**Background**

A museum of mechanical music wants a singing bird automaton box in a glass case, for its gallery desks and for members who collect. A small mechanical bird appears from under a lid, sings, and goes back. Visitors should also see how it works. The museum's own clockmaker will look after the boxes. It needs 36 a year.

**Goals**

- One push of no more than 5 N starts a full performance. The lid opens, and the bird rises, turns from side to side and sings. Its beak, wings and tail move with the notes. It then lies down, the lid shuts, and the box stops by itself.
- A performance lasts 8 to 16 s. One winding by hand gives at least six.
- The song has at least 25 notes, slides in pitch over at least eight semitones, and trills at three notes a second or faster.
- The bird is at least 24 mm long from beak to tail.
- A guide can pause the box in mid-song.

**Constraints**

- Shut, it fits within 135 x 90 x 50 mm. Open, it is no higher than 90 mm. It weighs no more than 900 g.
- It uses no electricity.
- It stands indoors and plays up to 20 songs a day.
- A visitor may press the lid down while the bird is up, or lift it when it is shut. Neither may do harm.
- The movement is visible from all four sides and from above, but out of reach of fingers.
- It comes apart with a clockmaker's ordinary hand tools, and the sound can be adjusted without dismantling the movement.
- It stands free and mates with no other equipment.
- The maker is a small precision firm with machining, sheet, wire, casting, moulding, printing and finishing at hand or nearby, and trade suppliers for clock parts, glass, soft goods and fasteners.

**Design reasoning**

**A bird taller than the room under its lid**

The height limit of 50 mm decides the layout. My bird is 26.4 mm long and its crown stands about 17.7 mm above the deck. The space between the upper plate at 31 and the deck's underside at 41.2 is only 10.2 mm, so the bird can't sink upright. It can lie on its side, where it is 7.2 mm thick over the folded wings. It therefore turns until its length lies along the case, then folds through 90 degrees about a level axis.

The movement lies flat between two brass plates. Upright plates, as in a clock, would set the barrel on edge. Its toothed rim is 35.2 mm across; from the floor at 8.5 that reaches 43.7, and the 11 mm for bird and deck takes it to nearly 55.

Bellows under the movement fail too. Their four boards alone add 10 mm to a box that is 45 mm high. I stand them upright at one end, put the barrel in the middle and the governor at the other end, where both can be seen.

**One turn, one song**

The song cams sit directly on the barrel, so one turn is one performance and no gear backlash comes between the cams. The mainspring is a bought 0.25 x 8 x 1,330 mm strip in a 30 mm bore round a 7 mm arbor. It fills 332 of 668 mm². Fully wound it has 29.5 coils and run down 16.3, which leaves 13 turns.

I use seven turns, over which the torque falls from 0.16 to 0.089 N m. A fusee would level that, but it needs a second drum and a chain, and the brief accepts 8 to 16 s. If bellows, cams and friction take 0.04 N m on average, the fan's share falls from 0.12 to 0.049 N m. Air drag grows with the square of speed, so a song of 14 s at the seventh turn becomes 14 / √2.45 = 9 s at the first. That is an estimate. The peak demand, 0.065 N m as the lid closes, still lies below 0.089.

Two meshes, 116:9 and 60:9, turn the crank 86 times a song, or 368 rpm at the slow end. The first carries 0.16 / 0.0174 = 9.2 N. Even if that and the next mesh's 1.4 N fell on one pivot of 1.16 mm, its bush would see 10.6 / (1.16 x 1.4) = 6.5 MPa. The train's two arbors and the worm are hardened 420 steel with ground pivots, because the fan makes 916 turns a song. They run in oiled bronze bushes, and the worm's thrust end in a jewel.

A bronze wheel of 32 teeth drives a three-start worm for the fan. A spur pair of the same ratio needs a 96-tooth wheel, 28.8 mm across, on a layer of its own, and leaves the fan lying flat. The wheel drives the worm, so the lead angle matters. At 30 degrees and a friction of 0.12 about 74% gets through; a single start at 9.6 degrees would pass 28%. The fan, milled from aluminium, has eight blades and is 24.4 mm across.

I stop the song at the fan. Full spring torque there is 0.16 / 916 = 0.17 mN m, or 0.017 N at 10 mm radius. Stopping the barrel at its cam's rim would take nearly 10 N. A notch in a barrel cam lets a sprung lever touch the fan's ring after one turn. The knob, whose own spring takes 2.3 to 3.8 N, lifts that lever. Pushed, turned a quarter and released, the knob rests a lobe on the ring and pauses the song.

**Air for the longest note**

Fixed pipes can't slide in pitch, so I use one whistle with a piston. Its 6.5 mm bore, closed 9.2 to 2.3 mm from the fipple, should sing from about 3.6 to 7.5 kHz at 1 kPa. The windway is 0.30 mm², and air at 1 kPa reaches 41 m/s, so a note takes at most 12 cm³/s.

The crank's 0.8 mm throw swings the pump board 3.1 degrees. Each chamber gives 25 x 34.3² / 2 x 0.054 = 0.8 cm³ a turn. Two chambers at 6.1 turns a second give 9.8 cm³/s. The longest note lasts about 0.5 s and draws 1.2 cm³ from the reservoir, which holds 2.8. With one chamber it would draw 3.7. Pressure puts 0.5 N on the link, so the crank needs 0.4 mN m at most and has 1.0 at the seventh song.

The valve cam carries 32 notes. Trill notes are 6 degrees apart, which is 1.7 mm at its rim and leaves room for a 1.5 mm cutter. At the slowest they come at 4.3 a second. The same valve lever lifts a rod through the bird's hollow spindle, so beak, wings and tail move with each note without a cam of their own.

**A lid that hands will push**

A rigid cam drive could break something when a visitor forces the lid. Here a spring opens the lid and the cam shuts it through a second spring, preloaded to 60 N mm. A hand that presses the open lid works against the opening spring. One that lifts the shut lid makes the second spring give, at no more than about 0.2 N on the lid's front edge. If the lid is forced shut, a finger on the rocker first pushes the bird to its stowing angle and then locks it there.

Racks and 12-leaf pinions fold and turn the bird; a quarter turn takes 2.83 mm. Lifting a bird of about 2 g at 13 mm takes 0.26 N mm. The lift spring gives at least 1.1 N x 1.8 mm = 2.0 N mm. The turning spring gives 0.3 N mm at its weakest end, against friction only.

**Thirty-six sets from bar and sheet**

At this volume I cut plates and flat levers by laser and ream them in jigs, and turn or mill most other metal pieces from bar. The lid is an exception: an even 0.6 mm dish over 44 x 37 mm is hard to hold for milling, so it is pressed from brass sheet. Bellows boards are aluminium and the skins are thin leather. The bird's shells, wings, beak and tail are titanium, which takes its green by anodising, without paint in joints of 0.05 mm.

Blocks that need a true position stand on two dowels, one in a round hole and one in a slot, so both always enter. Glass, mainspring, clock bushes, jewel, standard pins, balls, clips and screws are bought. There are no cables; air runs in drilled ducts.

Barrel, train and song levers go on the lower plate, then the finished bellows with the whistle, then the upper plate, and then its levers. Top pane and lid follow, then knob pane, pillars and side panes, and the base closes the case from below. The bird is bonded on last, with shellac. For service the key, feet, three floor screws and base come off, and three of the side panes slide down. One screw then lets the whistle tube slide 5 mm forward, off its fipple. To take it right out, the song levers have to come off first.

**Against the brief**

- Size: met, 120 x 78 x 45 mm shut, within 135 x 90 x 50, and 78 mm high open, within 90.
- Mass: met, 800 g of the 900 allowed.
- Bird: met, 26.4 mm for at least 24.
- Performance: the cams have the bird up at 25 degrees of the barrel's turn, sound the notes from 30 to 283, and have bird and lid down at 350. Whether every lever follows is to be tested.
- Notes and trills: met, 32 notes for 25, and 4.3 a second at the slowest for 3; even a song of 16 s would give 3.75.
- Push: met by calculation, 3.8 N at full travel and under 0.5 N more for the stop lever, so less than 4.3 N against 5.
- No electricity: met.
- Standing free: it needs no other equipment, but may slide when pushed. The knob's 4.3 N against a weight of 7.8 N asks for a friction of 0.55, which bare brass feet can't promise on a desk. They must get non-slip pads, still to be drawn.
- Pause and self-stopping: provided for, but both brakes hold by friction and are to be tested.
- Visibility: met, with glass on four sides and above.
- Fingers: met with the lid shut, missed with it open. A flap closes the bird's opening flush during the song, but a finger can press it down, and it stands lower while the lid moves. Before release, a catch must hold the flap up during the song and let go as soon as the lid starts down, by cam or by hand; what it adds to the closing torque has to be worked out, and the model doesn't have this catch yet. For the moments when the lid moves I know no cheap cure, so the museum must also say before release whether it accepts the gap then.
- Hand tools: met for case and movement; the bird's glued joint has to be softened. It is shellac, which yields to a tool warmed to 120 °C. The bird's other glue is an epoxy rated for 150 °C, so that the bird doesn't come apart with it.
- Adjusting the sound: to be tested, since the tube slides off its fipple in place but doesn't come out.
- Songs per winding: 13 turns are there; the torque for seven songs is to be tested.
- Song length of 9 to 14 s, pitch range, wear at 20 songs a day, and a hand on the lid: to be tested.

Some weak spots remain. The tempo drops as the spring runs down. There is no stopwork, so a strong hand can wind hard against the spring's end, and a tenth song would end on about 0.059 N m, too little to shut the lid. Both stay open until the barrel has stopwork, which must be added before release. Lever pivots of 2 mm and more cost friction. Play of 0.09 mm in the pump link takes about 6% of its 1.6 mm stroke. Removing the bird means softening a glued joint.

design.py (build123d, millimetres) builds the pieces and their assembly, and ends with product, the parts list, where each made piece names the folder of its shop programs. Its other words: bodies: what moves as one, the first standing still; joins: how the copies of a body hold; joints: a tree, each at 0 in the pose drawn; stops: copies that meet at the end of a range; loops: pins that close a linkage; couples: gears, screws, belts and cables; followers: pushed along until they touch; springs: their two ends; order: each copy with the way it comes from, and how far; show: about six seconds of the product at work; slings: cloth or cord fast to two bodies; bends: pressed aside as the other moves; yearly: how many are made in a year; spec: the ratings, loads, sizes and flows of such a product; turn: leaves its place by turning; drives: what moves each axis. Part 1 of 4:

FILE: design.py
"""Singing bird box in a glass case.

The layout runs x from the bellows to the fan, y from the front to the lid hinge and z up from the table;
the finished box stands a quarter turn round, fan end forward."""

from functools import cache, partial
from math import acos, asin, atan, atan2, cos, degrees, dist, pi, radians, sin, sqrt, tan

from build123d import *


# Fits: holes have reamer sizes, play and grip are made on the shaft. The fast arbors run in clock bushes; reamed pivots are 2 mm and more
PLAY, GRIP, WIDE_GRIP, SHAKE, SEAM = 0.04, 0.02, 0.07, 0.1, 0.05
FREE_2, TIGHT_2 = 2.03, 1.98  # for a plain 2 mm rod that runs in one piece and is fast in the next
SCREW, SCREW_CLOSE, SCREW_CLEAR, SCREW_HEAD = 1.6, 1.7, 1.8, 3.0
PITCH = {1.6: 0.35, 2: 0.4, 2.5: 0.45, 3: 0.5}
SLOT_W, SLOT_DEPTH = 0.8, 0.5  # the slots of stop pin and crank pin are ground and so wider
BUSH_BORE, BUSH_D, BUSH_L, BUSH_GRIP, DOWEL_DEPTH, CROSS_PIN, CROSS_HOLE = 1.2, 2.5, 1.5, 0.01, 3.2, 0.6, 0.65
DOWEL_SLIP = 0.15  # each way, of the second dowel of a pair in its slot

# Case
POST_X, POST_Y, CORNER_R, WAIST = 53.5, 32.5, 4.2, 1.5
FOOT_H, SEAT_Z, RIM_Z, FLOOR_Z = 2.5, 7.0, 7.8, 8.5
ARCH_RISE, ARCH_SLOPE, EDGE_BREAK, KEY_WELL = 4.1, 25, 0.3, 34
POST_FOOT_R, POST_HEAD_R, POST_FLARE_R, CAP_R, CAP_Z = 3.35, 6.25, 171, 6.5, 43.6
GLASS_Z, GLASS_TOP, PANE_T, PANE_LAP, PANE_END, PANE_CORNER, BED = 39.4, 42.4, 2.0, 1.5, 2.3, 3.3, 0.1
BLUE_X, BLUE_Y, FLOOR_GAP = 49.3, 28.3, 0.25
BEZEL_OUT, BEZEL_IN, BEZEL_SKIRT, BEZEL_TOP = (24.5, 21.5), (21.7, 18.05), 0.8, 43.1
DECK_OVAL, DECK_TAB, DECK_Z, DECK_T, DECK_POST = (20.0, 15.6), 9.7, 41.2, 0.8, (6.6, 14.5)
STEM_HOLE, STEM_SLOT, ARM_SLOT_Y, FLAP_GAP = 4.6, 3.6, 12.8, 0.2
FLAP_LINE = [(-2.3, -6.0), (-5.6, -3.2), (-7.6, 0.3), (-8.9, 4.2), (-11.3, 6.6), (-11.9, 8.7), (-9.8, 10.3), (-7.0, 11.3), (-4.4, 10.3), (-2.1, 8.2),
             (2.5, 7.0), (7.7, 5.2), (12.5, 2.2), (15.7, -1.0), (16.4, -3.9), (14.2, -5.3), (9.7, -5.4), (5.4, -5.4), (3.2, -6.0)]
FLAP_TONGUE_Y = -7.2

# Lid and flap
LID_OVAL, LID_TOP, LID_WALL, LID_LAND, LID_OPEN = (22.1, 18.4), 45.0, 0.6, 0.6, 74
LID_Y, LID_Z, ARM_W, ARM_R, ARM_T, ARM_TIP_Y, ARM_TIP_T = 22.0, 37.55, 3.0, 7.2, 1.6, 11.5, 0.8
LID_BLOCK_X, LID_FOOT, LID_SCREWS, LID_DOWELS = (1.7, 8.0), 3.5, [(3.2, 22.2), (6.5, 22.2)], [(4.8, 18.2), (4.8, 25.8)]
TAIL_CRANK, TAIL_T, TAIL_PIN, PRONG, PRONG_LASH = 3.25, 1.5, 1.4, 1.2, 0.12
FLAP_CRANK_ANGLE, FLAP_TONGUE_X, FLAP_BOSS_Z, FLAP_RECESS, FLAP_STEM_L = 17, (-4.7, -1.8), 38.0, 0.4, 20
FLAP_X = -6.1
FLAP_STEMS, FLAP_GUIDE_SCREW, FLAP_DOWELS = [(FLAP_X, 2.4), (FLAP_X, 9.2)], (FLAP_X, 12.4), [(FLAP_X, 15.6), (FLAP_X, 5.8)]

# Frame
LOW_Z, LOW_TOP, UP_Z, UP_TOP, PILLAR_D = 12.3, 13.8, 29.0, 31.0, 4.6
PILLARS = [(35.2, -23.2), (38.3, 17.2), (-6.0, 21.3)]

# Barrel and train, 116:9 and 60:9 to the crank, 32:3 to the fan, which makes 3,900 rpm in a song of 14 s
# Bellows, cams and the closing lid ask up to 0.065 N m. The fan takes what is left, so a song lasts 9 s fully wound and 14 s at the seventh
BARREL, DRUM_D, DRUM_BORE, DRUM_Z, CAVITY_Z, RING_Z = (13.0, -3.5), 31.6, 30.0, 16.8, (17.4, 25.6), (24.6, 26.2)
BARREL_M, BARREL_TEETH, SECOND_LEAVES, BARREL_SHIFT = 0.3, 116, 9, 0.35
SECOND_M, SECOND_TEETH, CRANK_LEAVES, SECOND_SHIFT, SECOND_Z = 0.3, 60, 9, 0.35, (28.05, 28.85)
SECOND_PINION_Z, CRANK_PINION_Z, PINION_CORE = (24.3, 26.3), (27.8, 28.95), 2.1
WORM_M, WORM_TEETH, WORM_STARTS, WORM_D, WORM_L, WORM_WHEEL_T, WORM_HUB, BACKLASH = 0.3, 32, 3, 1.8, 3.0, 1.0, (4.0, 2.8), 0.03  # a lead angle of 30 degrees
ARBOR_D, ARBOR_CORE, ARBOR_FLATS, KEY_THREAD, KEY_STUD_Z, KEY_TAP = 5.0, 7.0, 3.2, 3, 6.2, 5.6
STEADY_R, COVER_PIN_R, COVER_PIN_Z, HOOK_Z = 7.4, 15.8, 25.0, 21.5
HOOK_NECK, HOOK_SHANK, HOOK_HOLE, HOOK_SINK = 2.0, 1.5, 1.55, 2.5
MAIN_T, MAIN_W, MAIN_PITCH, MAIN_TURNS = 0.25, 8.0, 0.29, 27  # 1,330 long, with room for 13 turns: 0.16 N m wound, 0.089 after seven songs
RATCHET_R, RATCHET_DEPTH, RATCHET_TEETH, RATCHET_Z = 6.5, 0.9, 18, (10.95, 12.15)
CLICK, CLICK_SCREWS, CLICK_T = (8.2, -6.0), [(11.0, 8.5), (11.0, 12.0)], 1.0  # from the barrel's axis
BRIDGE_Z, BRIDGE_SCREWS = 9.8, [(0, -8.8), (0, 8.8)]  # from the barrel's axis
FAN_Y, FAN_Z, FAN_X, FAN_R, FAN_DEPTH, FAN_BLADES, BLADE_T, FAN_RING_IN, FAN_HUB = -8.7, 21.8, 43.2, 12.2, 4.1, 8, 0.5, 7.4, 4.6
CRANK_X, CRANK_D, CRANK_R, CRANK_Z, CRANK_SCREW_Z, CRANK_ARBOR_TOP, CRANK_FLAT, CRANK_PIN_Z = 32.5, 4.8, 0.8, 31.2, 33.1, 34.1, 0.4, 34.5  # throw and fastening
FAN_BRACKET_X, FAN_SCREW, FAN_DOWELS = (28.7, 41.5), (36.0, FAN_Y), [(32.1, FAN_Y), (39.6, FAN_Y)]
JEWEL, JEWEL_CUP, JEWEL_FLOOR = 1.2, 0.7, 0.5

# Cams. The song is one turn of the barrel from its rest
SONG_NOW, VALVE_CAM_Z, PITCH_CAM_Z, SONG_T, TIERS = 80, 14.3, 15.7, 0.8, (27.0, 27.9, 28.8)
LIFT_TRACK = [(0, 1), (3, 1), (25, 0), (290, 0), (350, 1), (360, 1)]
SWIVEL_TRACK = [(0, 1), (26, 1), (66, 0), (92, 0), (130, -0.9), (142, -0.9), (186, 0), (208, 0.4), (232, 0), (246, 0), (288, 1), (360, 1)]
PITCH_TRACK = [(0, 0), (24, 0), (50, 0.6), (76, 0), (84, 0), (120, 1), (136, 0.6), (150, 0.9), (178, 0.2), (196, 0.6), (212, 0.3), (242, 1),
               (260, 0.5), (278, 0.8), (310, 0), (360, 0)]
# Phrases: where the first note sounds, how many there are, their spacing and how long each is held.
# Trills run at five notes a second, the finest teeth that a 1.5 mm cutter leaves
PHRASES = [(30, 3, 8, 0), (54, 3, 6, 0), (76, 1, 0, 8), (94, 7, 6, 0), (138, 1, 0, 10), (158, 4, 8, 1), (192, 6, 6, 0), (229, 1, 0, 6), (244, 5, 6, 0), (275, 1, 0, 8)]
NOTE_RAMP, CHIRP = 3, 0.1  # each note glides through this share of the piston's stroke
VALVE_SPARE, LID_SPARE = 1.9, 1.5  # degrees by which their levers go on after the valve has seated and the lid has shut
NOTCH_D, NOTCH_DEPTH = 2.05, 0.8  # the stop pin is on its way out of the notch after 1.5 degrees of the barrel
NOTES = [(first + k * spacing, held) for first, count, spacing, held in PHRASES for k in range(count)]
VALVE_TRACK = [(0, 0), *((at + step, lift) for at, held in NOTES for step, lift in ((-NOTE_RAMP, 0), (0, 1), (held, 1), (held + NOTE_RAMP, 0))), (360, 0)]

# Song levers and whistle. The 6.5 bore, closed 9.2 to 2.3 from the fipple, sings about 3.6 to 7.5 kHz at 1 kPa
VALVE_POST, PITCH_POST, HUB_TOP, HUB_D = (5.3, -21.3), (15.0, -22.3), 19.9, 3.4
VALVE_NOSE, PITCH_NOSE, NOSE_R, VALVE_SWING, PITCH_SWING = (11.25, -20.0), (21.45, -15.1), 0.3, 1.8, 13.4
VALVE_ARM_Y, PITCH_TIP_Y, PITCH_TIP_Z, ROD_WIRE = -26.1, -29.3, 25.7, 0.8
PITCH_WIRE, PITCH_WIRE_D = (24.6, -23.0), 0.35
HAIRPIN_L, HAIRPIN_W = 5.0, 2.4  # of the pitch spring
WHISTLE_X, WHISTLE_Z, VALVE_Z, TIE_Z, WHISTLE_D, WHISTLE_BORE = -13.8, 27.5, 21.6, 17.2, 7.5, 6.5
FLANGE_Y, FLANGE_T, PISTON_L = -20.4, 2.0, 7.0
FIPPLE_Y, LAND_Y, PISTON_Y, WINDWAY, MOUTH_R, FEED_D, FEED_Y, FEED_SLOPE, TUBE_FLAT = 1.5, 4.7, -7.7, 0.2, 1.25, 0.9, 3.8, 35, 3.6
CHEST_X, CHEST_Y, CHEST_TOP, RISER_Y, VALVE_SEAT_Y, SUPPLY_Y = -9.2, (6.5, 18.5), 32.0, 9.0, 11.0, 14.0
CHEST_SCREWS, BELLOWS_SCREWS = [(WHISTLE_X, RISER_Y), (WHISTLE_X, 15.8)], [(16.4, 26.5), (12.4, 16.3)]
CHEST_DOWELS = [(-11.0, 16.8), (-17.6, 8.6)]

# Bellows
WALL_X, WALL_FRONT, BELLOWS_Z, SPINE_Y, LEATHER = (-22.8, -19.8), -25.7, (11.3, 36.3), (10.1, 19.5), 0.25
LEFT_WALL, LEFT_SLANT, LEFT_L, LEFT_T, LEFT_BACK, LEFT_END = (-32.0, 10.9), -10, 36.0, 2.0, 8.0, 11.6
LEFT_FACE, SKIN_LAP, KERF_X, KERF_W, FLAP_T, HINGE_DEPTH = -0.3, 1.5, -28.85, 0.7, 0.2, 10.5
PUMP_HINGE, PUMP_SLANT, PUMP_L, PUMP_T, PUMP_PIN = (-27.3, 8.5), -5, 34.3, 3.0, 29.5
STORE_GAP, STORE_T, STORE_HINGE, STORE_OPEN = 1.6, 2.0, 6.8, 7
EYES_Z, EYE_D, EYE_ENDS, HINGE_BORE = (19.3, 28.3), 2.0, (-1.0, 3.6), 1.05
INLETS_X, INLET_Z, OUTLET_Z, PORT, OUTLET_Y, CROSS_Y = (-24.3, 1.4), 18.8, (13.8, 32.0), 1.5, -6.0, 2.6
SPILL_X, SPILL_Z, SPILL_BALL, LEAF_X, LEAF_SCREW_Y, LEAF_SCREWS_Z, LEAF_TIP, LEAF_BEND = -27.5, 31.0, 3.5, -7.2, 9.8, (22.0, 25.6), -16.0, 1.5
LINK_T, LINK_Z, LINK_RISE, LINK_SHOULDER, LINK_BUSH, LINK_TAP = 0.8, 36.65, 1.0, 1.25, 1.7, 2.9

# Levers on the upper plate; the main lever swings from open to shut, the stop lever onto its brake, the swivel lever to either side
MAIN_PIVOT, ROCKER_PIVOT, SWIVEL_PIVOT, SPRING_POST = (29.0, 14.5), (23.0, 3.0), (31.8, 0.5), (37.5, 12.3)
LEVER_Z, LEVER_T, STOP_Z, STACK_TOP, COIL_TOP, PIVOT_TOP = 31.05, 1.5, 32.6, 33.7, 37.6, 39.05
MAIN_SWING, MAIN_PIN, PRONG_X, ROCKER_ARM, ROCKER_SPRING_PIN = 13, (21.5, 16.6), 10.6, 4.7, (24.6, -0.9)
MAIN_KINK, MAIN_ARBOR_TOP, SWIVEL_HUB_TOP = (30.4, 17.5), 38.0, 35.8
LID_NOSE, CAM_PEG, CAM_LEVER_Z, CAM_HUB_Z = (12.3, 8.1), (17.0, 17.9), (27.2, 28.85), 21.4
STOP_SWING, STOP_PIN, STOP_SPRING_PIN, STOP_TIP, BRAKE_Y = 2.6, (19.55, 12.85), (30.8, 7.5), (38.7, -18.3), (1.2, 3.6)
SWIVEL_SWING, SWIVEL_PIN, ROD_PIN, ROD_GUIDE, ROD_Z, ROD_RISE, ROD_BEND = 6.6, (15.0, -11.1), (27.0, -21.5), (9.0, -21.5), 33.85, 1.7, 1.2
STOW_FINGER, STOW_R, STOW_ANGLE, STOW_HORN, STOW_FOOT = 7.5, 0.7, -75, -68, (26.0, -7.0)
LIFTER_Y, LIFTER_Z, LIFTER_X, LIFTER_FOOT_Z, LIFTER_SCREWS = -19.5, 27.3, (-6.2, -1.0), 17.4, [(-3.6, -22.4), (-3.6, -16.6)]
FINGER_T, FINGER_GAP = 1.5, 0.25  # the lifter finger, and its room to each side in the upper plate
KNOB_Y, KNOB_Z, SLEEVE_D, SLEEVE_X, BALL_X, BALL_R, KNOB_PUSH = -22.0, 33.1, 6.5, 44.4, 57.3, 2.7, 1.9
SLEEVE_FLOOR, KNOB_SHOULDER, DISC_R, DISC_LOBE, DISC_T, DISC_GAP = 46.6, 52.0, 4.6, 6.0, 0.6, 0.3
DETENT_R, RUN_SEAT, PAUSE_SEAT = 2.1, 0.4, 1.0

# Lift and swivel
STEM_Y, FOLD_Z, STEM_D, STEM_TOP = -12.0, 37.2, 2.8, 44.8
RACK_M, RACK_LEAVES, RACK_OFF, LIFT_RACK_X, RACK_END = 0.3, 12, 2.5, 18.5, -11.3
CARRIER_X, BEARING_X, BRACKET_SCREWS = (-3.2, 4.9), (8.3, 17.2), [(10.0, -15.7), (10.0, -8.3)]
CARRIER_DEPTH, RETAINER_D, RETAINER_T, LIFT_PIN_X, LIFT_STOP = 1.6, 5.0, 0.5, 6.6, (3.4, -15.1)

# Bird: x forward, y to its left. Rows are x, z, slope of the spine, half depth, half width
BODY_ROWS = [(-9.2, 48.0, 8, 1.05, 1.55), (-6.5, 48.55, 11, 1.85, 2.25), (-3.0, 49.4, 15, 2.75, 2.9), (0.3, 50.4, 25, 3.5, 3.3), (2.7, 52.1, 44, 3.45, 3.25),
             (4.3, 54.3, 58, 2.8, 2.7), (5.3, 56.1, 62, 2.5, 2.4), (5.9, 57.3, 62, 2.4, 2.25), (6.4, 58.25, 62, 2.1, 1.95), (6.75, 58.9, 62, 1.55, 1.45),
             (6.95, 59.3, 62, 0.9, 0.85), (7.03, 59.45, 62, 0.3, 0.3)]
WING_ROWS = [(4.0, 52.4, 53.0, 0.3), (3.6, 51.7, 53.7, 0.75), (2.7, 51.0, 54.2, 1.0), (1.0, 50.2, 53.8, 1.1), (-1.0, 49.8, 53.1, 1.1), (-4.0, 49.5, 52.1, 0.95),
             (-7.0, 49.7, 51.3, 0.7), (-8.8, 50.3, 51.1, 0.45), (-9.7, 50.7, 51.0, 0.3)]  # x, lower edge, upper edge, thickness
WING_HINGE, WING_TILT, WING_Y, WING_SEAT, WING_OPEN = (2.8, 1.5, 52.0), 45, 2.5, 2.15, 16
BEAK_PIVOT, BEAK_ARM, TAIL_PIVOT, TAIL_ARM, EYE = (6.6, 56.75), (5.1, 57.0), (-8.0, 48.2), (-6.1, 48.45), (6.9, 1.5, 57.9)
EYE_RING, NECK_SEAM = 1.5, [(7.3, 1.3, 55.75), (6.6, 1.75, 55.45), (5.9, 2.1, 54.95), (5.3, 2.3, 54.45), (4.8, 2.5, 53.9), (4.2, 2.7, 53.2)]  # the seam is given by its floor
HOLLOW, MEMBER_W, LUG_T, YOKE_T, YOKE_Z, BIRD_PIN, WING_PIN, STROKE, ROD_TIP = 0.75, 1.4, 1.2, 1.0, 49.0, 0.65, 0.85, 0.5, 32.7
SADDLE_Z, BIRD_SPRING_Z = (44.9, 46.9, 48.4), (50.3, 53.0)

X, Y, Z = Vector(1, 0, 0), Vector(0, 1, 0), Vector(0, 0, 1)


# ---- Plane geometry ----

def polar(r, angle, about=(0, 0)):
    return about[0] + r * cos(radians(angle)), about[1] + r * sin(radians(angle))


def bearing(a, b):
    return degrees(atan2(b[1] - a[1], b[0] - a[0]))


def swung(point, about, angle):
    return polar(dist(point, about), bearing(about, point) + angle, about)


def seen_from(origin, *points):
    """The points in the coordinates of a piece whose own origin lies there; further values are kept."""
    moved = [(p[0] - origin[0], p[1] - origin[1], *p[2:]) for p in points]
    return moved if len(moved) > 1 else moved[0]


def on_wall(x, y):
    """A point given square to the bellows' slanted left wall."""
    return swung((LEFT_WALL[0] + x, LEFT_WALL[1] + y), LEFT_WALL, LEFT_SLANT)


def on_pump(x, y):
    return swung((PUMP_HINGE[0] + x, PUMP_HINGE[1] + y), PUMP_HINGE, PUMP_SLANT)


def corners(x, y):
    return [(x, y), (-x, y), (-x, -y), (x, -y)]


# Places that follow from the sizes
DECK_TOP, MAIN_TOP = DECK_Z + DECK_T, LEVER_Z + LEVER_T
LID_DOME, LID_RISE = [r - LID_LAND for r in LID_OVAL], LID_TOP - BEZEL_TOP - LID_WALL
WORM_HELIX = degrees(asin(WORM_STARTS * WORM_M / WORM_D))
WORM_WHEEL_M = WORM_M / cos(radians(WORM_HELIX))
WORM_LEAD = WORM_STARTS * pi * WORM_WHEEL_M
CRANK = (CRANK_X, FAN_Y - (WORM_D + WORM_WHEEL_M * WORM_TEETH) / 2)
FIRST_SPAN, SECOND_SPAN = BARREL_M * (BARREL_TEETH + SECOND_LEAVES) / 2, SECOND_M * (SECOND_TEETH + CRANK_LEAVES) / 2
SECOND = polar(FIRST_SPAN, bearing(BARREL, CRANK) + degrees(acos((FIRST_SPAN ** 2 + dist(BARREL, CRANK) ** 2 - SECOND_SPAN ** 2) / (2 * FIRST_SPAN * dist(BARREL, CRANK)))), BARREL)
CRANK_ANGLE = bearing(CRANK, SECOND) + 180 / CRANK_LEAVES
CRANK_PIN, BOARD_PIN = polar(CRANK_R, CRANK_ANGLE, CRANK), on_pump(0, -PUMP_PIN)
RACK_STROKE = pi * RACK_M * RACK_LEAVES / 4  # for a quarter turn
ROCKER_HALF = degrees(asin(RACK_STROKE / 2 / ROCKER_ARM))
FINGER_L = dist(MAIN_PIVOT, ROCKER_PIVOT) * sin(radians(ROCKER_HALF)) / sin(radians(ROCKER_HALF + MAIN_SWING / 2))
MAIN_FINGER = polar(FINGER_L, bearing(MAIN_PIVOT, ROCKER_PIVOT) + MAIN_SWING / 2, MAIN_PIVOT)
ROCKER_PIN = polar(ROCKER_ARM, 180 - ROCKER_HALF, ROCKER_PIVOT)
LIFT_HEAD_Y = ROCKER_PIN[1] - 1.5
TAIL_PIN_AT = polar(TAIL_CRANK, -90 - LID_OPEN / 2, (LID_Y, LID_Z))
PRONGS = [(PRONG_X, TAIL_PIN_AT[0] + (TAIL_PIN + PRONG) / 2), (PRONG_X, TAIL_PIN_AT[0] - (TAIL_PIN + PRONG) / 2 - PRONG_LASH)]
FLAP_CRANK = ARM_R + ARM_T / 2
FLAP_PIN_AT = polar(FLAP_CRANK, 180 - FLAP_CRANK_ANGLE, (LID_Y, LID_Z))
FLAP_DROP = FLAP_PIN_AT[1] - swung(FLAP_PIN_AT, (LID_Y, LID_Z), LID_OPEN)[1]
VALVE_LIFT = (VALVE_POST[0] - WHISTLE_X) * radians(VALVE_SWING)
PISTON_STROKE = PITCH_POST[1] - PITCH_TIP_Y - (PITCH_POST[0] - WHISTLE_X) * tan(radians(bearing((WHISTLE_X, PITCH_TIP_Y), PITCH_POST) - PITCH_SWING))
HOOK_SEAT, HOOK_SINK_R = sqrt(DRUM_BORE ** 2 - HOOK_NECK ** 2) / 2, DRUM_D / 2 + 0.2
PITCH_WIRE_ROOT = (PITCH_WIRE[0], PITCH_WIRE[1] + HAIRPIN_W)
BRAKE_X = FAN_X - (MAIN_PIVOT[1] - BRAKE_Y[0]) * radians(STOP_SWING) + 0.02
DISC_X, VALVE_FACE = FAN_X - DISC_GAP, VALVE_SEAT_Y + VALVE_LIFT
WINDWAY_Z, MOUTH_Y = WHISTLE_Z - WHISTLE_BORE / 2 + WINDWAY, FIPPLE_Y - sqrt(MOUTH_R ** 2 - (MOUTH_R - WINDWAY) ** 2)


# ---- Sketches and features that many pieces share ----

def level(z):
    return Plane.XY.offset(z)


def side(x):
    """Sketch plane with y to the right and z up; it extrudes along +x."""
    return Plane.YZ.offset(x)


def front(y):
    """Sketch plane with x to the right and z up; it extrudes along -y."""
    return Plane.XZ.offset(-y)


def outline(plane, *points, corner=0):
    """A closed outline; a third value on a point is the radius of the arc that leads to it."""
    with BuildSketch(plane) as sketch:
        with BuildLine():
            for a, b in zip(points, points[1:] + points[:1]):
                if len(b) > 2:
                    RadiusArc(a[:2], b[:2], b[2])
                elif dist(a[:2], b) > 1e-6:
                    Line(a[:2], b)
        make_face()
        if corner:
            fillet(sketch.vertices(), corner)
    return sketch.sketch


def patch(plane, x, y, corner=0):
    return outline(plane, (x[0], y[0]), (x[1], y[0]), (x[1], y[1]), (x[0], y[1]), corner=corner)


def oval(plane, radii, grow=0):
    with BuildSketch(plane) as sketch:
        Ellipse(radii[0] + grow, radii[1] + grow)
    return sketch.sketch


def strap(plane, *runs):
    """A lever's outline: each run is a chain of (x, y, width), joined by tangents."""
    with BuildSketch(plane) as sketch:
        for x, y, width in dict.fromkeys(knot for run in runs for knot in run):
            with Locations((x, y)):
                Circle(width / 2)
        for a, b in (pair for run in runs for pair in zip(run, run[1:])):
            way, spread = bearing(a, b), degrees(acos((a[2] - b[2]) / 2 / dist(a[:2], b[:2])))
            Polygon(polar(a[2] / 2, way - spread, a), polar(b[2] / 2, way - spread, b), polar(b[2] / 2, way + spread, b), polar(a[2] / 2, way + spread, a), align=None)
    return sketch.sketch


def joggle(plane, thickness, *points, inside=None):
    """The edge view of a bent strip, from the points of its underside; the inside radius of its bends is one thickness unless given."""
    with BuildSketch(plane) as sketch:
        with BuildLine():
            FilletPolyline(*[(x, z + thickness / 2) for x, z in points], radius=(inside or thickness) + thickness / 2)
            offset(amount=thickness / 2)
        make_face()
    return sketch.sketch


def stepped(start, *steps, bore=0, lead=0.1):
    """Half section of a turned piece along z; steps are (diameter, where it ends), and outer edges get a lead-in."""
    points, z = [(bore / 2, start)], start
    widths = [bore, *(d for d, _ in steps), bore]
    for before, (d, end), after in zip(widths, steps, widths[2:]):
        c = min(lead, (end - z) / 3)
        points += [(d / 2 - c, z), (d / 2, z + c)] if d - before > 4 * c else [(d / 2, z)]
        points += [(d / 2, end - c), (d / 2 - c, end)] if d - after > 4 * c else [(d / 2, end)]
        z = end
    return outline(Plane.XZ, *points, (bore / 2, z))


def relief(d):
    """Diameter and length of the run-out groove behind a thread, as long as DIN 76 B."""
    return round(d - 1.3 * PITCH[d], 2), round(2.5 * PITCH[d], 1)


def peg(d, at, along, length, mode=Mode.ADD):
    add(Solid.make_cylinder(d / 2, length, Plane(at, z_dir=along)), mode=mode)


def bore(d, at, along, depth):
    peg(d, at, along, depth, Mode.SUBTRACT)


def holes(d, points, top, depth):
    for x, y, *_ in points:
        bore(d, (x, y, top), -Z, depth)


def tap(d, at, along, depth):
    """A blind thread with its core hole running on."""
    bore(d, at, along, depth)
    bore(d - PITCH[d], at, along, depth + 2 * PITCH[d])


def slot_ends(first, second, floor=LOW_TOP + DOWEL_DEPTH):
    """The round ends of the second dowel's slot, on its floor and in line with the first dowel."""
    return [(*polar(end, bearing(first, second), second), floor) for end in (-DOWEL_SLIP, DOWEL_SLIP)]


def dowel_seats(first, second, plate=LOW_TOP, depth=DOWEL_DEPTH):
    """In a foot that stands on a plate: a reamed hole sets its place, and a slot only keeps it from turning, so both dowels always go in."""
    holes(FREE_2, [first], plate + depth, depth)
    extrude(strap(level(plate), [(x, y, FREE_2) for x, y, _ in slot_ends(first, second)]), depth, dir=Z, mode=Mode.SUBTRACT)


def countersink(d, hole, at, along=-Z):
    add(Solid.make_cone(d / 2, hole / 2, (d - hole) / 2, Plane(at, z_dir=along)), mode=Mode.SUBTRACT)


def slit(z, width, depth, across):
    extrude(patch(level(z), (-across, across), (-width / 2, width / 2)), -depth, mode=Mode.SUBTRACT)


def gear(plane, module, teeth, shift=0.0, height=None):
    """Involute teeth of 20 degrees with one tooth on +x; height is the normal module of a helical wheel."""
    height = height or module
    pitch, pressure = module * teeth / 2, atan(tan(radians(20)) * module / height)
    base, tip, root = pitch * cos(pressure), pitch + height * (1 + shift), pitch - height * (1.25 - shift)
    involute = lambda r: tan(acos(base / r)) - acos(base / r)
    half = lambda r: degrees((pi * module / 2 + 2 * shift * height * tan(pressure) - BACKLASH) / (2 * pitch) + involute(pitch) - involute(max(r, base)))
    flank = (max(base, root), (max(base, root) + tip) / 2, tip)
    with BuildSketch(plane) as sketch:
        with BuildLine():
            for at in (k * 360 / teeth for k in range(teeth)):
                for hand in (-1, 1):
                    ThreePointArc(*[polar(r, at + hand * half(r)) for r in flank])
                    if base > root:
                        Line(polar(root, at + hand * half(root)), polar(base, at + hand * half(base)))
                RadiusArc(polar(tip, at - half(tip)), polar(tip, at + half(tip)), -tip)
                RadiusArc(polar(root, at + half(root)), polar(root, at + 360 / teeth - half(root)), -root)
        make_face()
    return sketch.sketch


def rack_gaps(first, last):
    """Cuts the gaps of a round rack along z, on its +x side, with gap number 0 at z = 0."""
    line, slope = RACK_OFF - RACK_M * RACK_LEAVES / 2, tan(radians(20))
    root, half = line - 1.25 * RACK_M, pi * RACK_M / 4 + BACKLASH / 2
    for z in (k * pi * RACK_M for k in range(first, last + 1)):
        low, high = half - 1.25 * RACK_M * slope, half + (1.2 - line) * slope
        extrude(outline(front(0), (root, z - low), (1.2, z - high), (1.2, z + high), (root, z + low)), 1.2, both=True, mode=Mode.SUBTRACT)


def track(table, angle):
    """A follower's lift at a barrel angle: each ramp is half a cosine wave."""
    (a, low), (b, high) = next((p, q) for p, q in zip(table, table[1:]) if p[0] <= angle <= q[0] and p[0] < q[0])
    t = (angle - a) / (b - a)
    return low + (high - low) * (1 - cos(pi * t)) / 2


def pitch_lift(angle):
    """The tune, and on it a ripple a quarter of a note ahead of the valve, which makes each note a chirp."""
    return (1 - CHIRP) * track(PITCH_TRACK, angle) + CHIRP * (1 - track(VALVE_TRACK, (angle + NOTE_RAMP / 2) % 360))


def cam(plane, lift, nose, pivot, swing, radius, count=360):
    """The outline that swings a round nose about its pivot by swing times the lift at each barrel angle."""
    centre = lambda a: swung(seen_from(BARREL, swung(nose, pivot, swing * (lift(a % 360) - lift(SONG_NOW)))), (0, 0), SONG_NOW - a)
    points = [polar(radius, bearing(centre(a - 0.05), centre(a + 0.05)) - 90, centre(a)) for a in (k * 360 / count for k in range(count))]
    with BuildSketch(plane) as sketch:
        with BuildLine():
            Spline(points, periodic=True)
        make_face()
    return sketch.sketch


def wire(d, path):
    with BuildSketch(Plane(path @ 0, z_dir=path % 0)) as section:
        Circle(d / 2)
    sweep(section.sketch, path)


def bent(radius, *points):
    with BuildLine() as path:
        FilletPolyline(*points, radius=radius)
    return path.wire()


def coil_spring(d, outer, length):
    with BuildPart() as p:
        revolve(patch(Plane.XZ, (outer / 2 - d, outer / 2), (0, length)), Axis.Z)
    return p.part


# ---- Case ----

def make_base():
    x, y, r = POST_X, POST_Y, CORNER_R
    sag = lambda half, rise: (half ** 2 + rise ** 2) / (2 * rise)
    reach = PANE_T / 2 + BED
    with BuildPart() as p:
        extrude(outline(level(FOOT_H), (x + r, -y, -r), (x + r, y, sag(y, WAIST)), (x, y + r, -r), (-x, y + r, sag(x, WAIST)), (-x - r, y, -r),
                        (-x - r, -y, sag(y, WAIST)), (-x, -y - r, -r), (x, -y - r, sag(x, WAIST))), RIM_Z - FOOT_H)
        chamfer(p.edges().group_by(Axis.Z)[-1], EDGE_BREAK)
        for turn, half, out in ((0, x, y), (90, y, x), (180, x, y), (270, y, x)):
            face = Plane(polar(out + r, turn - 90), x_dir=polar(1, turn), z_dir=polar(1, turn - 90))
            arch = outline(face, (-half + 1, FOOT_H), (half - 1, FOOT_H, sag(half - 1, ARCH_RISE)))
            extrude(arch, 12, dir=Vector(0, *polar(1, -ARCH_SLOPE)).rotate(Axis.Z, turn), mode=Mode.SUBTRACT)
        extrude(patch(level(SEAT_Z), (-x - reach, x + reach), (-y - reach, y + reach)), 1, mode=Mode.SUBTRACT)
        holes(2 * (POST_FOOT_R + 0.05), corners(x, y), RIM_Z, RIM_Z - SEAT_Z)
        holes(2.7, corners(x, y), RIM_Z, RIM_Z)
        holes(2, corners(BLUE_X, BLUE_Y), RIM_Z, RIM_Z)
        holes(4, PILLARS, RIM_Z, RIM_Z)  # room for the movement's screws
        holes(KEY_WELL, [BARREL], RIM_Z, RIM_Z)  # well for the key
        chamfer([e for e in p.edges().group_by(Axis.Z)[0].filter_by(GeomType.CIRCLE) if abs(2 * e.radius - KEY_WELL) < 0.01], EDGE_BREAK)
    return p.part


def make_floor_plate():
    x, y = POST_X - PANE_T / 2 - FLOOR_GAP, POST_Y - PANE_T / 2 - FLOOR_GAP
    with BuildPart() as p:
        extrude(patch(level(SEAT_Z), (-x, x), (-y, y)), FLOOR_Z - SEAT_Z)
        holes(2 * (POST_FOOT_R + 0.2), corners(POST_X, POST_Y), FLOOR_Z, 2)
        holes(2.2, corners(BLUE_X, BLUE_Y), FLOOR_Z, 2)
        for at in corners(BLUE_X, BLUE_Y):
            countersink(3.8, 2.2, (*at, FLOOR_Z))
        holes(2.5, PILLARS, FLOOR_Z, 2)
        holes(5.6, [BARREL], FLOOR_Z, 2)
    return p.part


def make_pillar():
    """Its grooves face -x and -y."""
    half, lap, cut = PANE_T / 2 + BED, PANE_LAP + BED, PANE_CORNER - BED
    with BuildPart() as p:
        revolve(outline(Plane.XZ, (0, SEAT_Z), (POST_FOOT_R, SEAT_Z), (POST_FOOT_R, 11), (POST_HEAD_R, GLASS_TOP - 0.05, POST_FLARE_R), (POST_HEAD_R - 0.15, GLASS_TOP + BED),
                        (0, GLASS_TOP + BED)), Axis.Z)
        extrude(patch(level(SEAT_Z), (-8, BED - PANE_END), (-half, half)), 40, mode=Mode.SUBTRACT)
        extrude(patch(level(SEAT_Z), (-half, half), (-8, BED - PANE_END)), 40, mode=Mode.SUBTRACT)
        extrude(outline(level(GLASS_Z), (-8, -8), (lap, -8), (lap, -lap - cut), (-lap - cut, lap), (-8, lap)), 4, mode=Mode.SUBTRACT)
        tap(2.5, (0, 0, SEAT_Z), Z, 5.5)
        tap(2.5, (0, 0, GLASS_TOP + BED), -Z, 5.5)
    return p.part


def make_cap():
    z, (neck, gap) = GLASS_TOP + BED, relief(2.5)
    with BuildPart() as p:
        revolve(outline(Plane.XZ, (0, z - 4.5), (0.9, z - 4.5), (1.25, z - 4.15), (1.25, z - gap), (neck / 2, z - gap), (neck / 2, z), (POST_HEAD_R - 0.1, z),
                        (POST_HEAD_R + 0.05, z + 0.15), (CAP_R, CAP_Z - 0.15), (CAP_R - 0.15, CAP_Z), (0, CAP_Z + 0.4, -50.6)), Axis.Z)
    return p.part


def make_foot():
    top, (neck, gap) = SEAT_Z + 4.5, relief(2.5)
    with BuildPart() as p:
        revolve(outline(Plane.XZ, (0, 0), (2.6, 0), (3.2, 0.6, -0.6), (3.2, FOOT_H), (1.25, FOOT_H), (1.25, SEAT_Z - 1.5), (neck / 2, SEAT_Z - 1.5), (neck / 2, SEAT_Z - 1.5 + gap),
                        (1.25, SEAT_Z - 1.5 + gap), (1.25, top - 0.35), (0.9, top), (0, top)), Axis.Z)
    return p.part


def make_top_pane():
    x, y, cut = POST_X + PANE_LAP, POST_Y + PANE_LAP, 2 * PANE_LAP + PANE_CORNER
    with BuildPart() as p:
        extrude(patch(level(GLASS_Z), (-x, x), (-y, y)), GLASS_TOP - GLASS_Z)
        chamfer(p.edges().filter_by(Axis.Z), cut)
        extrude(oval(level(GLASS_Z), BEZEL_IN, BEZEL_SKIRT + SEAM), 4, mode=Mode.SUBTRACT)
    return p.part


def pane(half, knob=False):
    with BuildPart() as p:
        extrude(patch(side(0), (PANE_END - half, half - PANE_END), (SEAT_Z, GLASS_Z - BED)), PANE_T / 2, both=True)
        if knob:
            bore(SLEEVE_D + BED, (-PANE_T, KNOB_Y, KNOB_Z), X, 2 * PANE_T)
    return p.part


def make_bezel():
    with BuildPart() as p:
        extrude(oval(level(GLASS_TOP), BEZEL_OUT), 0.25)
        loft([oval(level(GLASS_TOP + 0.25), BEZEL_OUT), oval(level(BEZEL_TOP - 0.15), BEZEL_OUT, -0.45), oval(level(BEZEL_TOP), BEZEL_OUT, -1.3)])
        extrude(oval(level(DECK_Z), BEZEL_IN, BEZEL_SKIRT), GLASS_TOP - DECK_Z)
        extrude(oval(level(DECK_Z), BEZEL_IN), 3, mode=Mode.SUBTRACT)
    return p.part


def flap_outline(plane, grow):
    ends = (-STEM_SLOT / 2, FLAP_TONGUE_Y), (STEM_SLOT / 2, FLAP_TONGUE_Y)
    line = [ends[0], *FLAP_LINE, ends[1]]
    points = [polar(grow, bearing(line[max(k - 1, 0)], line[min(k + 1, len(line) - 1)]) + 90, point) for k, point in enumerate(line)]
    with BuildSketch(plane) as sketch:
        with BuildLine():
            Spline(points)
            Line(points[-1], points[0])
        make_face()
    return sketch.sketch


def make_deck():
    t = DECK_T
    with BuildPart() as p:
        extrude(oval(level(DECK_Z), BEZEL_IN, -0.3), t)
        extrude(patch(level(DECK_Z), (-DECK_TAB, DECK_TAB), (-20, 20)), t, mode=Mode.INTERSECT)
        extrude(oval(level(DECK_Z), DECK_OVAL), t)
        extrude(flap_outline(level(DECK_Z), 0), t, mode=Mode.SUBTRACT)
        extrude(patch(level(DECK_Z), (-STEM_SLOT / 2, STEM_SLOT / 2), (STEM_Y, FLAP_TONGUE_Y + 1)), t, mode=Mode.SUBTRACT)
        holes(STEM_HOLE, [(0, STEM_Y)], DECK_TOP, t)
        extrude(patch(level(DECK_Z), (-ARM_W / 2 - 0.3, ARM_W / 2 + 0.3), (ARM_SLOT_Y, 20), 0.5), t, mode=Mode.SUBTRACT)
        holes(SCREW_CLEAR, corners(*DECK_POST), DECK_TOP, t)
        for at in corners(*DECK_POST):
            countersink(2.6, SCREW_CLEAR, (*at, DECK_TOP))
    return p.part


def make_deck_post():
    with BuildPart() as p:
        revolve(stepped(UP_Z + SHAKE, (2 + GRIP, UP_TOP), (2.6, 32.6), (1.8, 38.1), (2.6, DECK_Z)), Axis.Z)
        tap(SCREW, (0, 0, DECK_Z), -Z, 2.3)
    return p.part


def make_flap():
    with BuildPart() as p:
        extrude(flap_outline(level(DECK_Z), -FLAP_GAP), DECK_T)
        holes(2 + SEAM, FLAP_STEMS, DECK_Z + FLAP_RECESS, FLAP_RECESS)  # the stems' ends set it on its arm
    return p.part


def make_flap_arm():
    """Carries the flap on two stems; its tongue lies on the lid arm's pin and stops under the deck, and its bosses stop over the guide."""
    x0, x1 = FLAP_TONGUE_X
    with BuildPart() as p:
        extrude(strap(level(FLAP_BOSS_Z), [(*at, 3.2) for at in FLAP_STEMS]), DECK_Z - FLAP_BOSS_Z)
        extrude(outline(level(DECK_Z), (x0, 5.5), (x1, 5.5), (x1, BEZEL_IN[1] - 0.2), (x0, BEZEL_IN[1] - 0.5), corner=0.5), FLAP_PIN_AT[1] + 0.5 - DECK_Z)
        holes(TIGHT_2, FLAP_STEMS, DECK_Z, DECK_Z - FLAP_BOSS_Z)
    return p.part


def make_flap_guide():
    """The rear stem runs in a reamed bore; the front one only keeps the flap from turning, in a short slot."""
    top, (fork, stem) = UP_Z - 0.2, FLAP_STEMS
    with BuildPart() as p:
        extrude(patch(level(LOW_TOP), (FLAP_X - 1.7, FLAP_X + 1.7), (fork[1] - 1.9, FLAP_DOWELS[0][1] + 1.7), 0.8), top - LOW_TOP)
        holes(FREE_2, [stem], top, top - LOW_TOP)
        holes(2.6, [fork], top - 1.5, top - LOW_TOP)
        extrude(strap(level(top), [(FLAP_X, fork[1] + end, 2 + SEAM) for end in (-0.25, 0.25)]), -2, mode=Mode.SUBTRACT)
        dowel_seats(*FLAP_DOWELS)
        tap(SCREW, (*FLAP_GUIDE_SCREW, LOW_TOP), Z, 3.2)
    return p.part


def dome(radii, rise):
    """An oval dome on z = 0."""
    ball = (radii[0] ** 2 + rise ** 2) / (2 * rise)
    with BuildPart() as p:
        revolve(outline(Plane.XZ, (0, 0), (radii[0], 0), (0, rise, -ball)), Axis.Z)
    return p.part.transform_geometry(Matrix([[1, 0, 0, 0], [0, radii[1] / radii[0], 0, 0], [0, 0, 1, 0], [0, 0, 0, 1]]))


def make_lid():
    """A dish of even thickness; its flat rim lies on z = 0."""
    with BuildPart() as p:
        extrude(oval(level(0), LID_OVAL), LID_WALL)
        add(dome(LID_DOME, LID_RISE).moved(Pos(0, 0, LID_WALL)))
        add(dome(LID_DOME, LID_RISE), mode=Mode.SUBTRACT)
    return p.part


ARM_PIN_WAY, TAIL_TURN = Vector(0, *polar(1, 90 + LID_OPEN)), -90 - LID_OPEN / 2
SHAFT_PINS = [(0, 90), (LID_BLOCK_X[1] + SHAKE + TAIL_T / 2, TAIL_TURN + 90)]  # place along the shaft and direction of each cross pin


def make_lid_arm():
    """Gooseneck about the hinge, as it lies with the lid shut; its foot follows the hollow of the lid."""
    spoke, outer, rim = 180 + LID_OPEN, ARM_R + ARM_T, BEZEL_TOP - LID_Z
    pin, heel = polar(FLAP_CRANK, spoke - FLAP_CRANK_ANGLE), (-sqrt(ARM_R ** 2 - rim ** 2), rim)
    hollow = lambda y, below=0: (y, rim + LID_RISE * (1 - ((y + LID_Y) / LID_DOME[1]) ** 2) - below)
    tip, throat = ARM_TIP_Y - LID_Y, (-sqrt(outer ** 2 - (rim - ARM_TIP_T) ** 2), rim - ARM_TIP_T)
    with BuildPart() as p:
        extrude(outline(side(-ARM_W / 2), throat, (-outer, 0, -outer), (*polar(outer, spoke), -outer), polar(ARM_R, spoke), (-ARM_R, 0, ARM_R), (*heel, ARM_R), hollow(heel[0]),
                        (*hollow(tip), -LID_DOME[1] ** 2 / (2 * LID_RISE)), hollow(tip, ARM_TIP_T)), ARM_W, dir=X)
        extrude(strap(side(-ARM_W / 2), [(0, 0, 3.0), (*polar(2.5, spoke), ARM_T), (*polar(FLAP_CRANK, spoke), ARM_T)], [(*pin, 2.0)]), ARM_W)
        bore(TIGHT_2, (-ARM_W / 2, 0, 0), X, ARM_W)
        bore(1.05, (-ARM_W / 2, *pin), X, ARM_W)
        bore(CROSS_HOLE, Vector(0, 0, 0) - ARM_PIN_WAY * 2, ARM_PIN_WAY, 4)
    return p.part


def make_lid_shaft():
    """Arm and tail are pressed flush on its ends in a setting jig, with the block between them, and pinned across."""
    with BuildPart() as p:
        revolve(stepped(-ARM_W / 2, (2, LID_BLOCK_X[1] + SHAKE + TAIL_T)), Axis.Z)
        for z, way in SHAFT_PINS:
            bore(CROSS_HOLE, (*polar(-2, way), z), (*polar(1, way), 0), 4)
    return p.part


def make_lid_tail():
    """Along z, its pin toward +x."""
    with BuildPart() as p:
        extrude(strap(level(0), [(0, 0, 3.0), (TAIL_CRANK, 0, 2.0)]), TAIL_T)
        peg(TAIL_PIN, (TAIL_CRANK, 0, TAIL_T), Z, 4)
        holes(TIGHT_2, [(0, 0)], TAIL_T, TAIL_T)
        bore(CROSS_HOLE, (0, -2, TAIL_T / 2), Y, 4)
    return p.part


def make_lid_block():
    (x0, x1), front_y, back_y, r = LID_BLOCK_X, LID_Y - 1.7, LID_Y + 1.7, 1.5
    with BuildPart() as p:
        extrude(outline(side(x0), (front_y, UP_TOP), (back_y, UP_TOP), (back_y, LID_Z), (back_y - r, LID_Z + r, -r), (front_y + r, LID_Z + r), (front_y, LID_Z, -r)), x1 - x0)
        extrude(patch(side(x0), (LID_DOWELS[0][1] - 1.6, LID_DOWELS[1][1] + DOWEL_SLIP + 1.6), (UP_TOP, UP_TOP + LID_FOOT)), x1 - x0)
        fillet([e for e in p.edges().filter_by(Axis.X) if abs(e.center().Z - UP_TOP - LID_FOOT) < 0.01 and abs(e.center().Y - LID_Y) < 2], 0.8)
        bore(FREE_2, (x0, LID_Y, LID_Z), X, x1 - x0)
        dowel_seats(*LID_DOWELS, UP_TOP, LID_FOOT)
        for at in LID_SCREWS:
            tap(SCREW, (*at, UP_TOP), Z, 2.7)
    return p.part


# ---- Frame ----

def from_barrel(point):
    return BARREL[0] + point[0], BARREL[1] + point[1]


def make_lower_plate():
    with BuildPart() as p:
        extrude(outline(level(LOW_Z), (-6, -26), (41.5, -26), (41.5, 20.5), (2, 20.5), (-1, 24.5), (-10, 24.5), (-13, 19), (-19.5, 19), (-19.5, 5), (-9, 5), (-9, 0), (-6, -3), corner=1.5), LOW_TOP - LOW_Z)
        holes(4, [BARREL], LOW_TOP, 2)
        holes(3, PILLARS, LOW_TOP, 2)
        holes(BUSH_D, [SECOND, CRANK], LOW_TOP, 2)
        holes(2.5, [MAIN_PIVOT], LOW_TOP, 2)
        holes(2.6, FLAP_STEMS, LOW_TOP, 2)
        holes(2, [VALVE_POST, PITCH_POST, from_barrel(CLICK)], LOW_TOP, 2)
        holes(TIGHT_2, FAN_DOWELS + CHEST_DOWELS + FLAP_DOWELS, LOW_TOP, 2)
        holes(SCREW_CLEAR, [FAN_SCREW, FLAP_GUIDE_SCREW, *CHEST_SCREWS], LOW_TOP, 2)
        holes(SCREW, map(from_barrel, CLICK_SCREWS + BRIDGE_SCREWS), LOW_TOP, 2)
    return p.part


def make_upper_plate():
    t, (x0, x1) = UP_TOP - UP_Z, LIFTER_X
    with BuildPart() as p:
        extrude(outline(level(UP_Z), (4.6, -26), (38.5, -26), (38.5, 9), (41.5, 9), (41.5, 20.5), (28, 20.5), (25, 21.8), (14.7, 21.8), (9, 27.6), (1, 27.6), (-1.5, 24.8), (-9, 24.8), (-9, -16.6), (x0, -16.6), (x0, -24.4),
                        (x1, -24.4), (x1, -16.8), (4.6, -16.8), corner=1), t)
        extrude(outline(level(UP_Z), (-8, 0.5), (-4, 0.5), (-1.4, 3.7), (-1.4, 11.5), (1.8, 11.5), (1.8, 22), (-1.8, 22), (-1.8, 18.7), (-4.8, 18.7), (-4.8, 11.2), (-8, 11.2)), t, mode=Mode.SUBTRACT)
        for pin, pivot, swings in ((MAIN_PIN, MAIN_PIVOT, (0.5, -MAIN_SWING - 0.5)), (SWIVEL_PIN, SWIVEL_PIVOT, (-SWIVEL_SWING - 1, SWIVEL_SWING + 1)), (STOP_PIN, MAIN_PIVOT, (-1, STOP_SWING + 1))):
            extrude(strap(level(UP_Z), [(*swung(pin, pivot, angle), 2.8) for angle in swings]), t, mode=Mode.SUBTRACT)
        extrude(strap(level(UP_Z), [(x1 + SHAKE + FINGER_T / 2, y, FINGER_T + 2 * FINGER_GAP) for y in (LIFTER_Y - 1, STEM_Y + 1.5)]), t, mode=Mode.SUBTRACT)  # the lifter finger dips into it
        holes(3, [BARREL], UP_TOP, t)
        holes(BUSH_D, [SECOND, CRANK], UP_TOP, t)
        holes(2.5, [MAIN_PIVOT, *PILLARS], UP_TOP, t)
        holes(2, [ROD_GUIDE, LIFT_STOP, *corners(*DECK_POST)], UP_TOP, t)
        holes(TIGHT_2, LID_DOWELS, UP_TOP, t)
        holes(SCREW_CLEAR, LID_SCREWS + LIFTER_SCREWS, UP_TOP, t)
        holes(SCREW, [ROCKER_PIVOT, SWIVEL_PIVOT, SPRING_POST, *BRACKET_SCREWS], UP_TOP, t)
        holes(PITCH_WIRE_D + SEAM, [PITCH_WIRE_ROOT], UP_TOP, t)
    return p.part


def make_frame_pillar():
    """Its two pilots set the upper plate on the movement, and the movement on the case's floor."""
    with BuildPart() as p:
        revolve(stepped(SEAT_Z + SHAKE, (2.5 - PLAY, FLOOR_Z + SHAKE), (3 + GRIP, LOW_TOP), (PILLAR_D, UP_Z), (2.5 - GRIP, UP_TOP - SHAKE)), Axis.Z)
        tap(SCREW, (0, 0, SEAT_Z + SHAKE), Z, 4.5)
        tap(SCREW, (0, 0, UP_TOP - SHAKE), -Z, 4.5)
    return p.part


def make_frame_foot():
    with BuildPart() as p:
        revolve(stepped(FLOOR_Z, (PILLAR_D, LOW_Z), bore=3, lead=0.2), Axis.Z)
    return p.part


# ---- Motor ----

def make_barrel():
    """A steady pin in its floor sets the song cams in phase, and a pin in its rim the cover."""
    with BuildPart() as p:
        revolve(stepped(VALVE_CAM_Z, (10 + WIDE_GRIP, VALVE_CAM_Z + SONG_T), (12 + WIDE_GRIP, PITCH_CAM_Z + SONG_T), (18, DRUM_Z), (DRUM_D, 22), (DRUM_D + 0.4, RING_Z[0]), bore=ARBOR_D), Axis.Z)
        extrude(gear(level(RING_Z[0]), BARREL_M, BARREL_TEETH, -BARREL_SHIFT), RING_Z[1] - RING_Z[0])
        holes(DRUM_BORE, [(0, 0)], RING_Z[1], RING_Z[1] - CAVITY_Z[0])
        holes(1.55, [(0, STEADY_R)], CAVITY_Z[0], 1)
        holes(0.85, [(0, COVER_PIN_R)], RING_Z[1], RING_Z[1] - COVER_PIN_Z)
        bore(HOOK_HOLE, (1 - DRUM_BORE / 2, 0, HOOK_Z), -X, 3)
        countersink(HOOK_SINK, HOOK_HOLE, (-HOOK_SINK_R, 0, HOOK_Z), X)
    return p.part

def make_spring_hook():
    """Along z from the barrel's axis. Its neck stands on the inside of the drum's wall, and its shank is riveted flush into a countersink outside."""
    neck, throat, end = DRUM_BORE / 2 - MAIN_T - 0.15, HOOK_SINK_R - (HOOK_SINK - HOOK_HOLE) / 2, DRUM_D / 2 - 0.05
    with BuildPart() as p:
        revolve(stepped(neck - 0.35, (2.8, neck), (HOOK_NECK, HOOK_SEAT), lead=0), Axis.Z)
        revolve(outline(Plane.XZ, (0, HOOK_SEAT), (HOOK_HOLE / 2, HOOK_SEAT), (HOOK_HOLE / 2, throat), (HOOK_HOLE / 2 + end - throat, end), (0, end)), Axis.Z)
        chamfer(p.edges().filter_by(GeomType.CIRCLE).group_by(SortBy.RADIUS)[-1], 0.05)
    return p.part


def make_steady_pin():
    """It stands out further than the seats, so that it has turned each cam to its place before the cam grips."""
    with BuildPart() as p:
        peg(1.5, (0, 0, VALVE_CAM_Z - SHAKE), Z, CAVITY_Z[0] - VALVE_CAM_Z)
    return p.part


def phase_pin(radius):
    """Where a pin of the barrel stands, in the cams' coordinates."""
    return polar(radius, 90 + bearing(BARREL, SECOND))


def make_control_cam():
    """Closes the barrel, and is pushed off by the arbor; its three tiers work the stop, the lid and the swivel."""
    rim, rest = dist(STOP_PIN, BARREL) - 1, bearing(BARREL, swung(STOP_PIN, MAIN_PIVOT, STOP_SWING)) + SONG_NOW
    with BuildPart() as p:
        revolve(stepped(CAVITY_Z[1], (DRUM_BORE + WIDE_GRIP, RING_Z[1])), Axis.Z)
        peg(2 * rim, (0, 0, RING_Z[1]), Z, TIERS[0] - RING_Z[1])
        holes(NOTCH_D, [polar(rim - NOTCH_DEPTH + NOTCH_D / 2, rest)], TIERS[0], 1)
        holes(0.85, [phase_pin(COVER_PIN_R)], TIERS[0], 1)
        extrude(cam(level(TIERS[0]), partial(track, LIFT_TRACK), LID_NOSE, MAIN_PIVOT, -MAIN_SWING - LID_SPARE, 1), TIERS[1] - TIERS[0])
        extrude(cam(level(TIERS[1]), partial(track, SWIVEL_TRACK), SWIVEL_PIN, SWIVEL_PIVOT, SWIVEL_SWING, 1), TIERS[2] - TIERS[1])
        holes(ARBOR_D, [(0, 0)], TIERS[2], 4)
    return p.part


def song_cam(z, seat, *motion):
    with BuildPart() as p:
        extrude(cam(level(z), *motion, NOSE_R, 720), SONG_T)
        holes(seat, [(0, 0)], z + SONG_T, SONG_T)
        holes(1.55, [phase_pin(STEADY_R)], z + SONG_T, SONG_T)
    return p.part


def make_valve_cam():
    return song_cam(VALVE_CAM_Z, 10, partial(track, VALVE_TRACK), VALVE_NOSE, VALVE_POST, -VALVE_SWING - VALVE_SPARE)


def make_pitch_cam():
    return song_cam(PITCH_CAM_Z, 12, pitch_lift, PITCH_NOSE, PITCH_POST, -PITCH_SWING)


def make_barrel_arbor():
    (neck, gap), low = relief(KEY_THREAD), RATCHET_Z[0] + SHAKE
    with BuildPart() as p:
        revolve(stepped(KEY_STUD_Z, (KEY_THREAD, low - gap), (neck, low), (4 - PLAY, LOW_TOP + SHAKE), (ARBOR_D - PLAY, CAVITY_Z[0]), (ARBOR_CORE, CAVITY_Z[1] - SHAKE),
                        (ARBOR_D - PLAY, UP_Z - SHAKE), (3 - PLAY, UP_TOP - SHAKE)), Axis.Z)
        for hand in (-1, 1):
            extrude(patch(level(low), (-3, 3), (hand * (ARBOR_FLATS / 2 - 0.03), hand * 3)), RATCHET_Z[1] - low, mode=Mode.SUBTRACT)
        extrude(patch(level(CAVITY_Z[0]), (-0.25, 0.25), (ARBOR_D / 2 + 0.1, ARBOR_CORE)), CAVITY_Z[1] - CAVITY_Z[0], mode=Mode.SUBTRACT)
    return p.part


def make_mainspring():
    """A tab in the arbor's slit on +y; the last coil runs out to the drum's wall, where its hole lies on the hook, on -x."""
    first, wall, z = ARBOR_CORE / 2 + 0.05, DRUM_BORE / 2 - MAIN_T - 0.02, CAVITY_Z[0] + SHAKE
    ends = [(-1) ** k * (first + k * MAIN_PITCH / 2) for k in range(2 * MAIN_TURNS + 1)] + [-wall]  # y at each half turn
    with BuildPart() as p:
        with BuildSketch(level(z)):
            with BuildLine():
                for out in (0, MAIN_T):
                    for a, b in zip(ends, ends[1:]):
                        hand = 1 if a > b else -1
                        ThreePointArc((0, a + hand * out), ((a - b) / 2 + hand * out, (a + b) / 2), (0, b - hand * out))
                    RadiusArc((0, -wall - out), polar(wall + out, 165), wall + out)
                Line((0, first), (0, first + MAIN_T))
                Line(polar(wall, 165), polar(wall + MAIN_T, 165))
            make_face()
        extrude(amount=MAIN_W)
        extrude(patch(level(z), (-MAIN_T / 2, MAIN_T / 2), (ARBOR_D / 2 + 0.2, first + MAIN_T - 0.01)), MAIN_W)
        bore(3, (0.5 - wall, -0.49, HOOK_Z), -X, 1)
    return p.part


def make_ratchet():
    step, t = 360 / RATCHET_TEETH, RATCHET_Z[1] - RATCHET_Z[0]
    root = RATCHET_R - RATCHET_DEPTH
    with BuildPart() as p:
        extrude(outline(level(RATCHET_Z[0]), *(q for k in range(RATCHET_TEETH) for q in (polar(root, k * step), polar(RATCHET_R, k * step), polar(RATCHET_R, k * step + 2)))), t)
        y = ARBOR_FLATS / 2 + 0.03
        x = sqrt(2.05 ** 2 - y ** 2)
        extrude(outline(level(RATCHET_Z[0]), (x, -y), (x, y, -2.05), (-x, y), (-x, -y, -2.05)), t, mode=Mode.SUBTRACT)
    return p.part


def make_ratchet_bridge():
    """Keeps the ratchet on its flats and at the click, with the key on or off."""
    with BuildPart() as p:
        extrude(strap(level(BRIDGE_Z), [(*BRIDGE_SCREWS[0], 3.6), (0, 0, 8.4), (*BRIDGE_SCREWS[1], 3.6)]), RATCHET_Z[0] - 0.05 - BRIDGE_Z)
        for at in BRIDGE_SCREWS:
            peg(3.6, (*at, BRIDGE_Z), Z, LOW_Z - BRIDGE_Z)
        holes(SCREW_CLEAR, BRIDGE_SCREWS, LOW_Z, 3)
        holes(5.6, [(0, 0)], LOW_Z, 3)
    return p.part


def make_click():
    tip = RATCHET_R - RATCHET_DEPTH + 0.1
    with BuildPart() as p:
        extrude(strap(level(RATCHET_Z[0] + 0.2), [(0, 0, 4.4), (*seen_from(CLICK, (7.9, -1.2)), 1.8)]), 1)
        extrude(outline(level(RATCHET_Z[0] + 0.2), *seen_from(CLICK, (tip, -0.02), (tip + 0.03, -0.2), (7.1, -2.6), (8.1, -2), (8.1, -0.32), (7.4, -0.02))), 1)
        holes(2.5, [(0, 0)], LOW_Z, 2)
    return p.part


def make_click_stud():
    with BuildPart() as p:
        revolve(stepped(RATCHET_Z[0] - 0.7, (3.5, RATCHET_Z[0] + SHAKE), (2.5 - PLAY, LOW_Z), (2 + GRIP, LOW_TOP)), Axis.Z)
    return p.part


def make_click_spring():
    """Its tip is drawn 0.3 into the click's back."""
    (x, y0), (_, y1) = CLICK_SCREWS
    with BuildPart() as p:
        extrude(strap(level(LOW_Z - CLICK_T), [(x, y0, 3.4), (x, y1, 3.4)], [(x, y1, 0.6), (8.0, y1, 0.6), (7.6, 9, 0.5), (8.85, -1.2, 0.5)]), CLICK_T)
        holes(SCREW_CLEAR, CLICK_SCREWS, LOW_Z, 1)
    return p.part


def make_key():
    with BuildPart() as p:
        extrude(strap(level(1.2), [(-12, 0, 2.4), (-4, 0, 1.6), (4, 0, 1.6), (12, 0, 2.4)]), 5.2)
        peg(5, (0, 0, 1.2), Z, RATCHET_Z[0] - 1.2)
        tap(KEY_THREAD, (0, 0, RATCHET_Z[0]), -Z, KEY_TAP)
    return p.part


# ---- Train and governor ----

def make_second_arbor():
    low, high = SECOND_PINION_Z
    with BuildPart() as p:
        revolve(stepped(LOW_Z + SHAKE, (BUSH_BORE - PLAY, LOW_TOP + 0.05), (PINION_CORE, high), (2 + GRIP, UP_Z - 0.05), (BUSH_BORE - PLAY, UP_Z + BUSH_L)), Axis.Z)
        extrude(gear(level(low), BARREL_M, SECOND_LEAVES, BARREL_SHIFT), high - low)
    return p.part
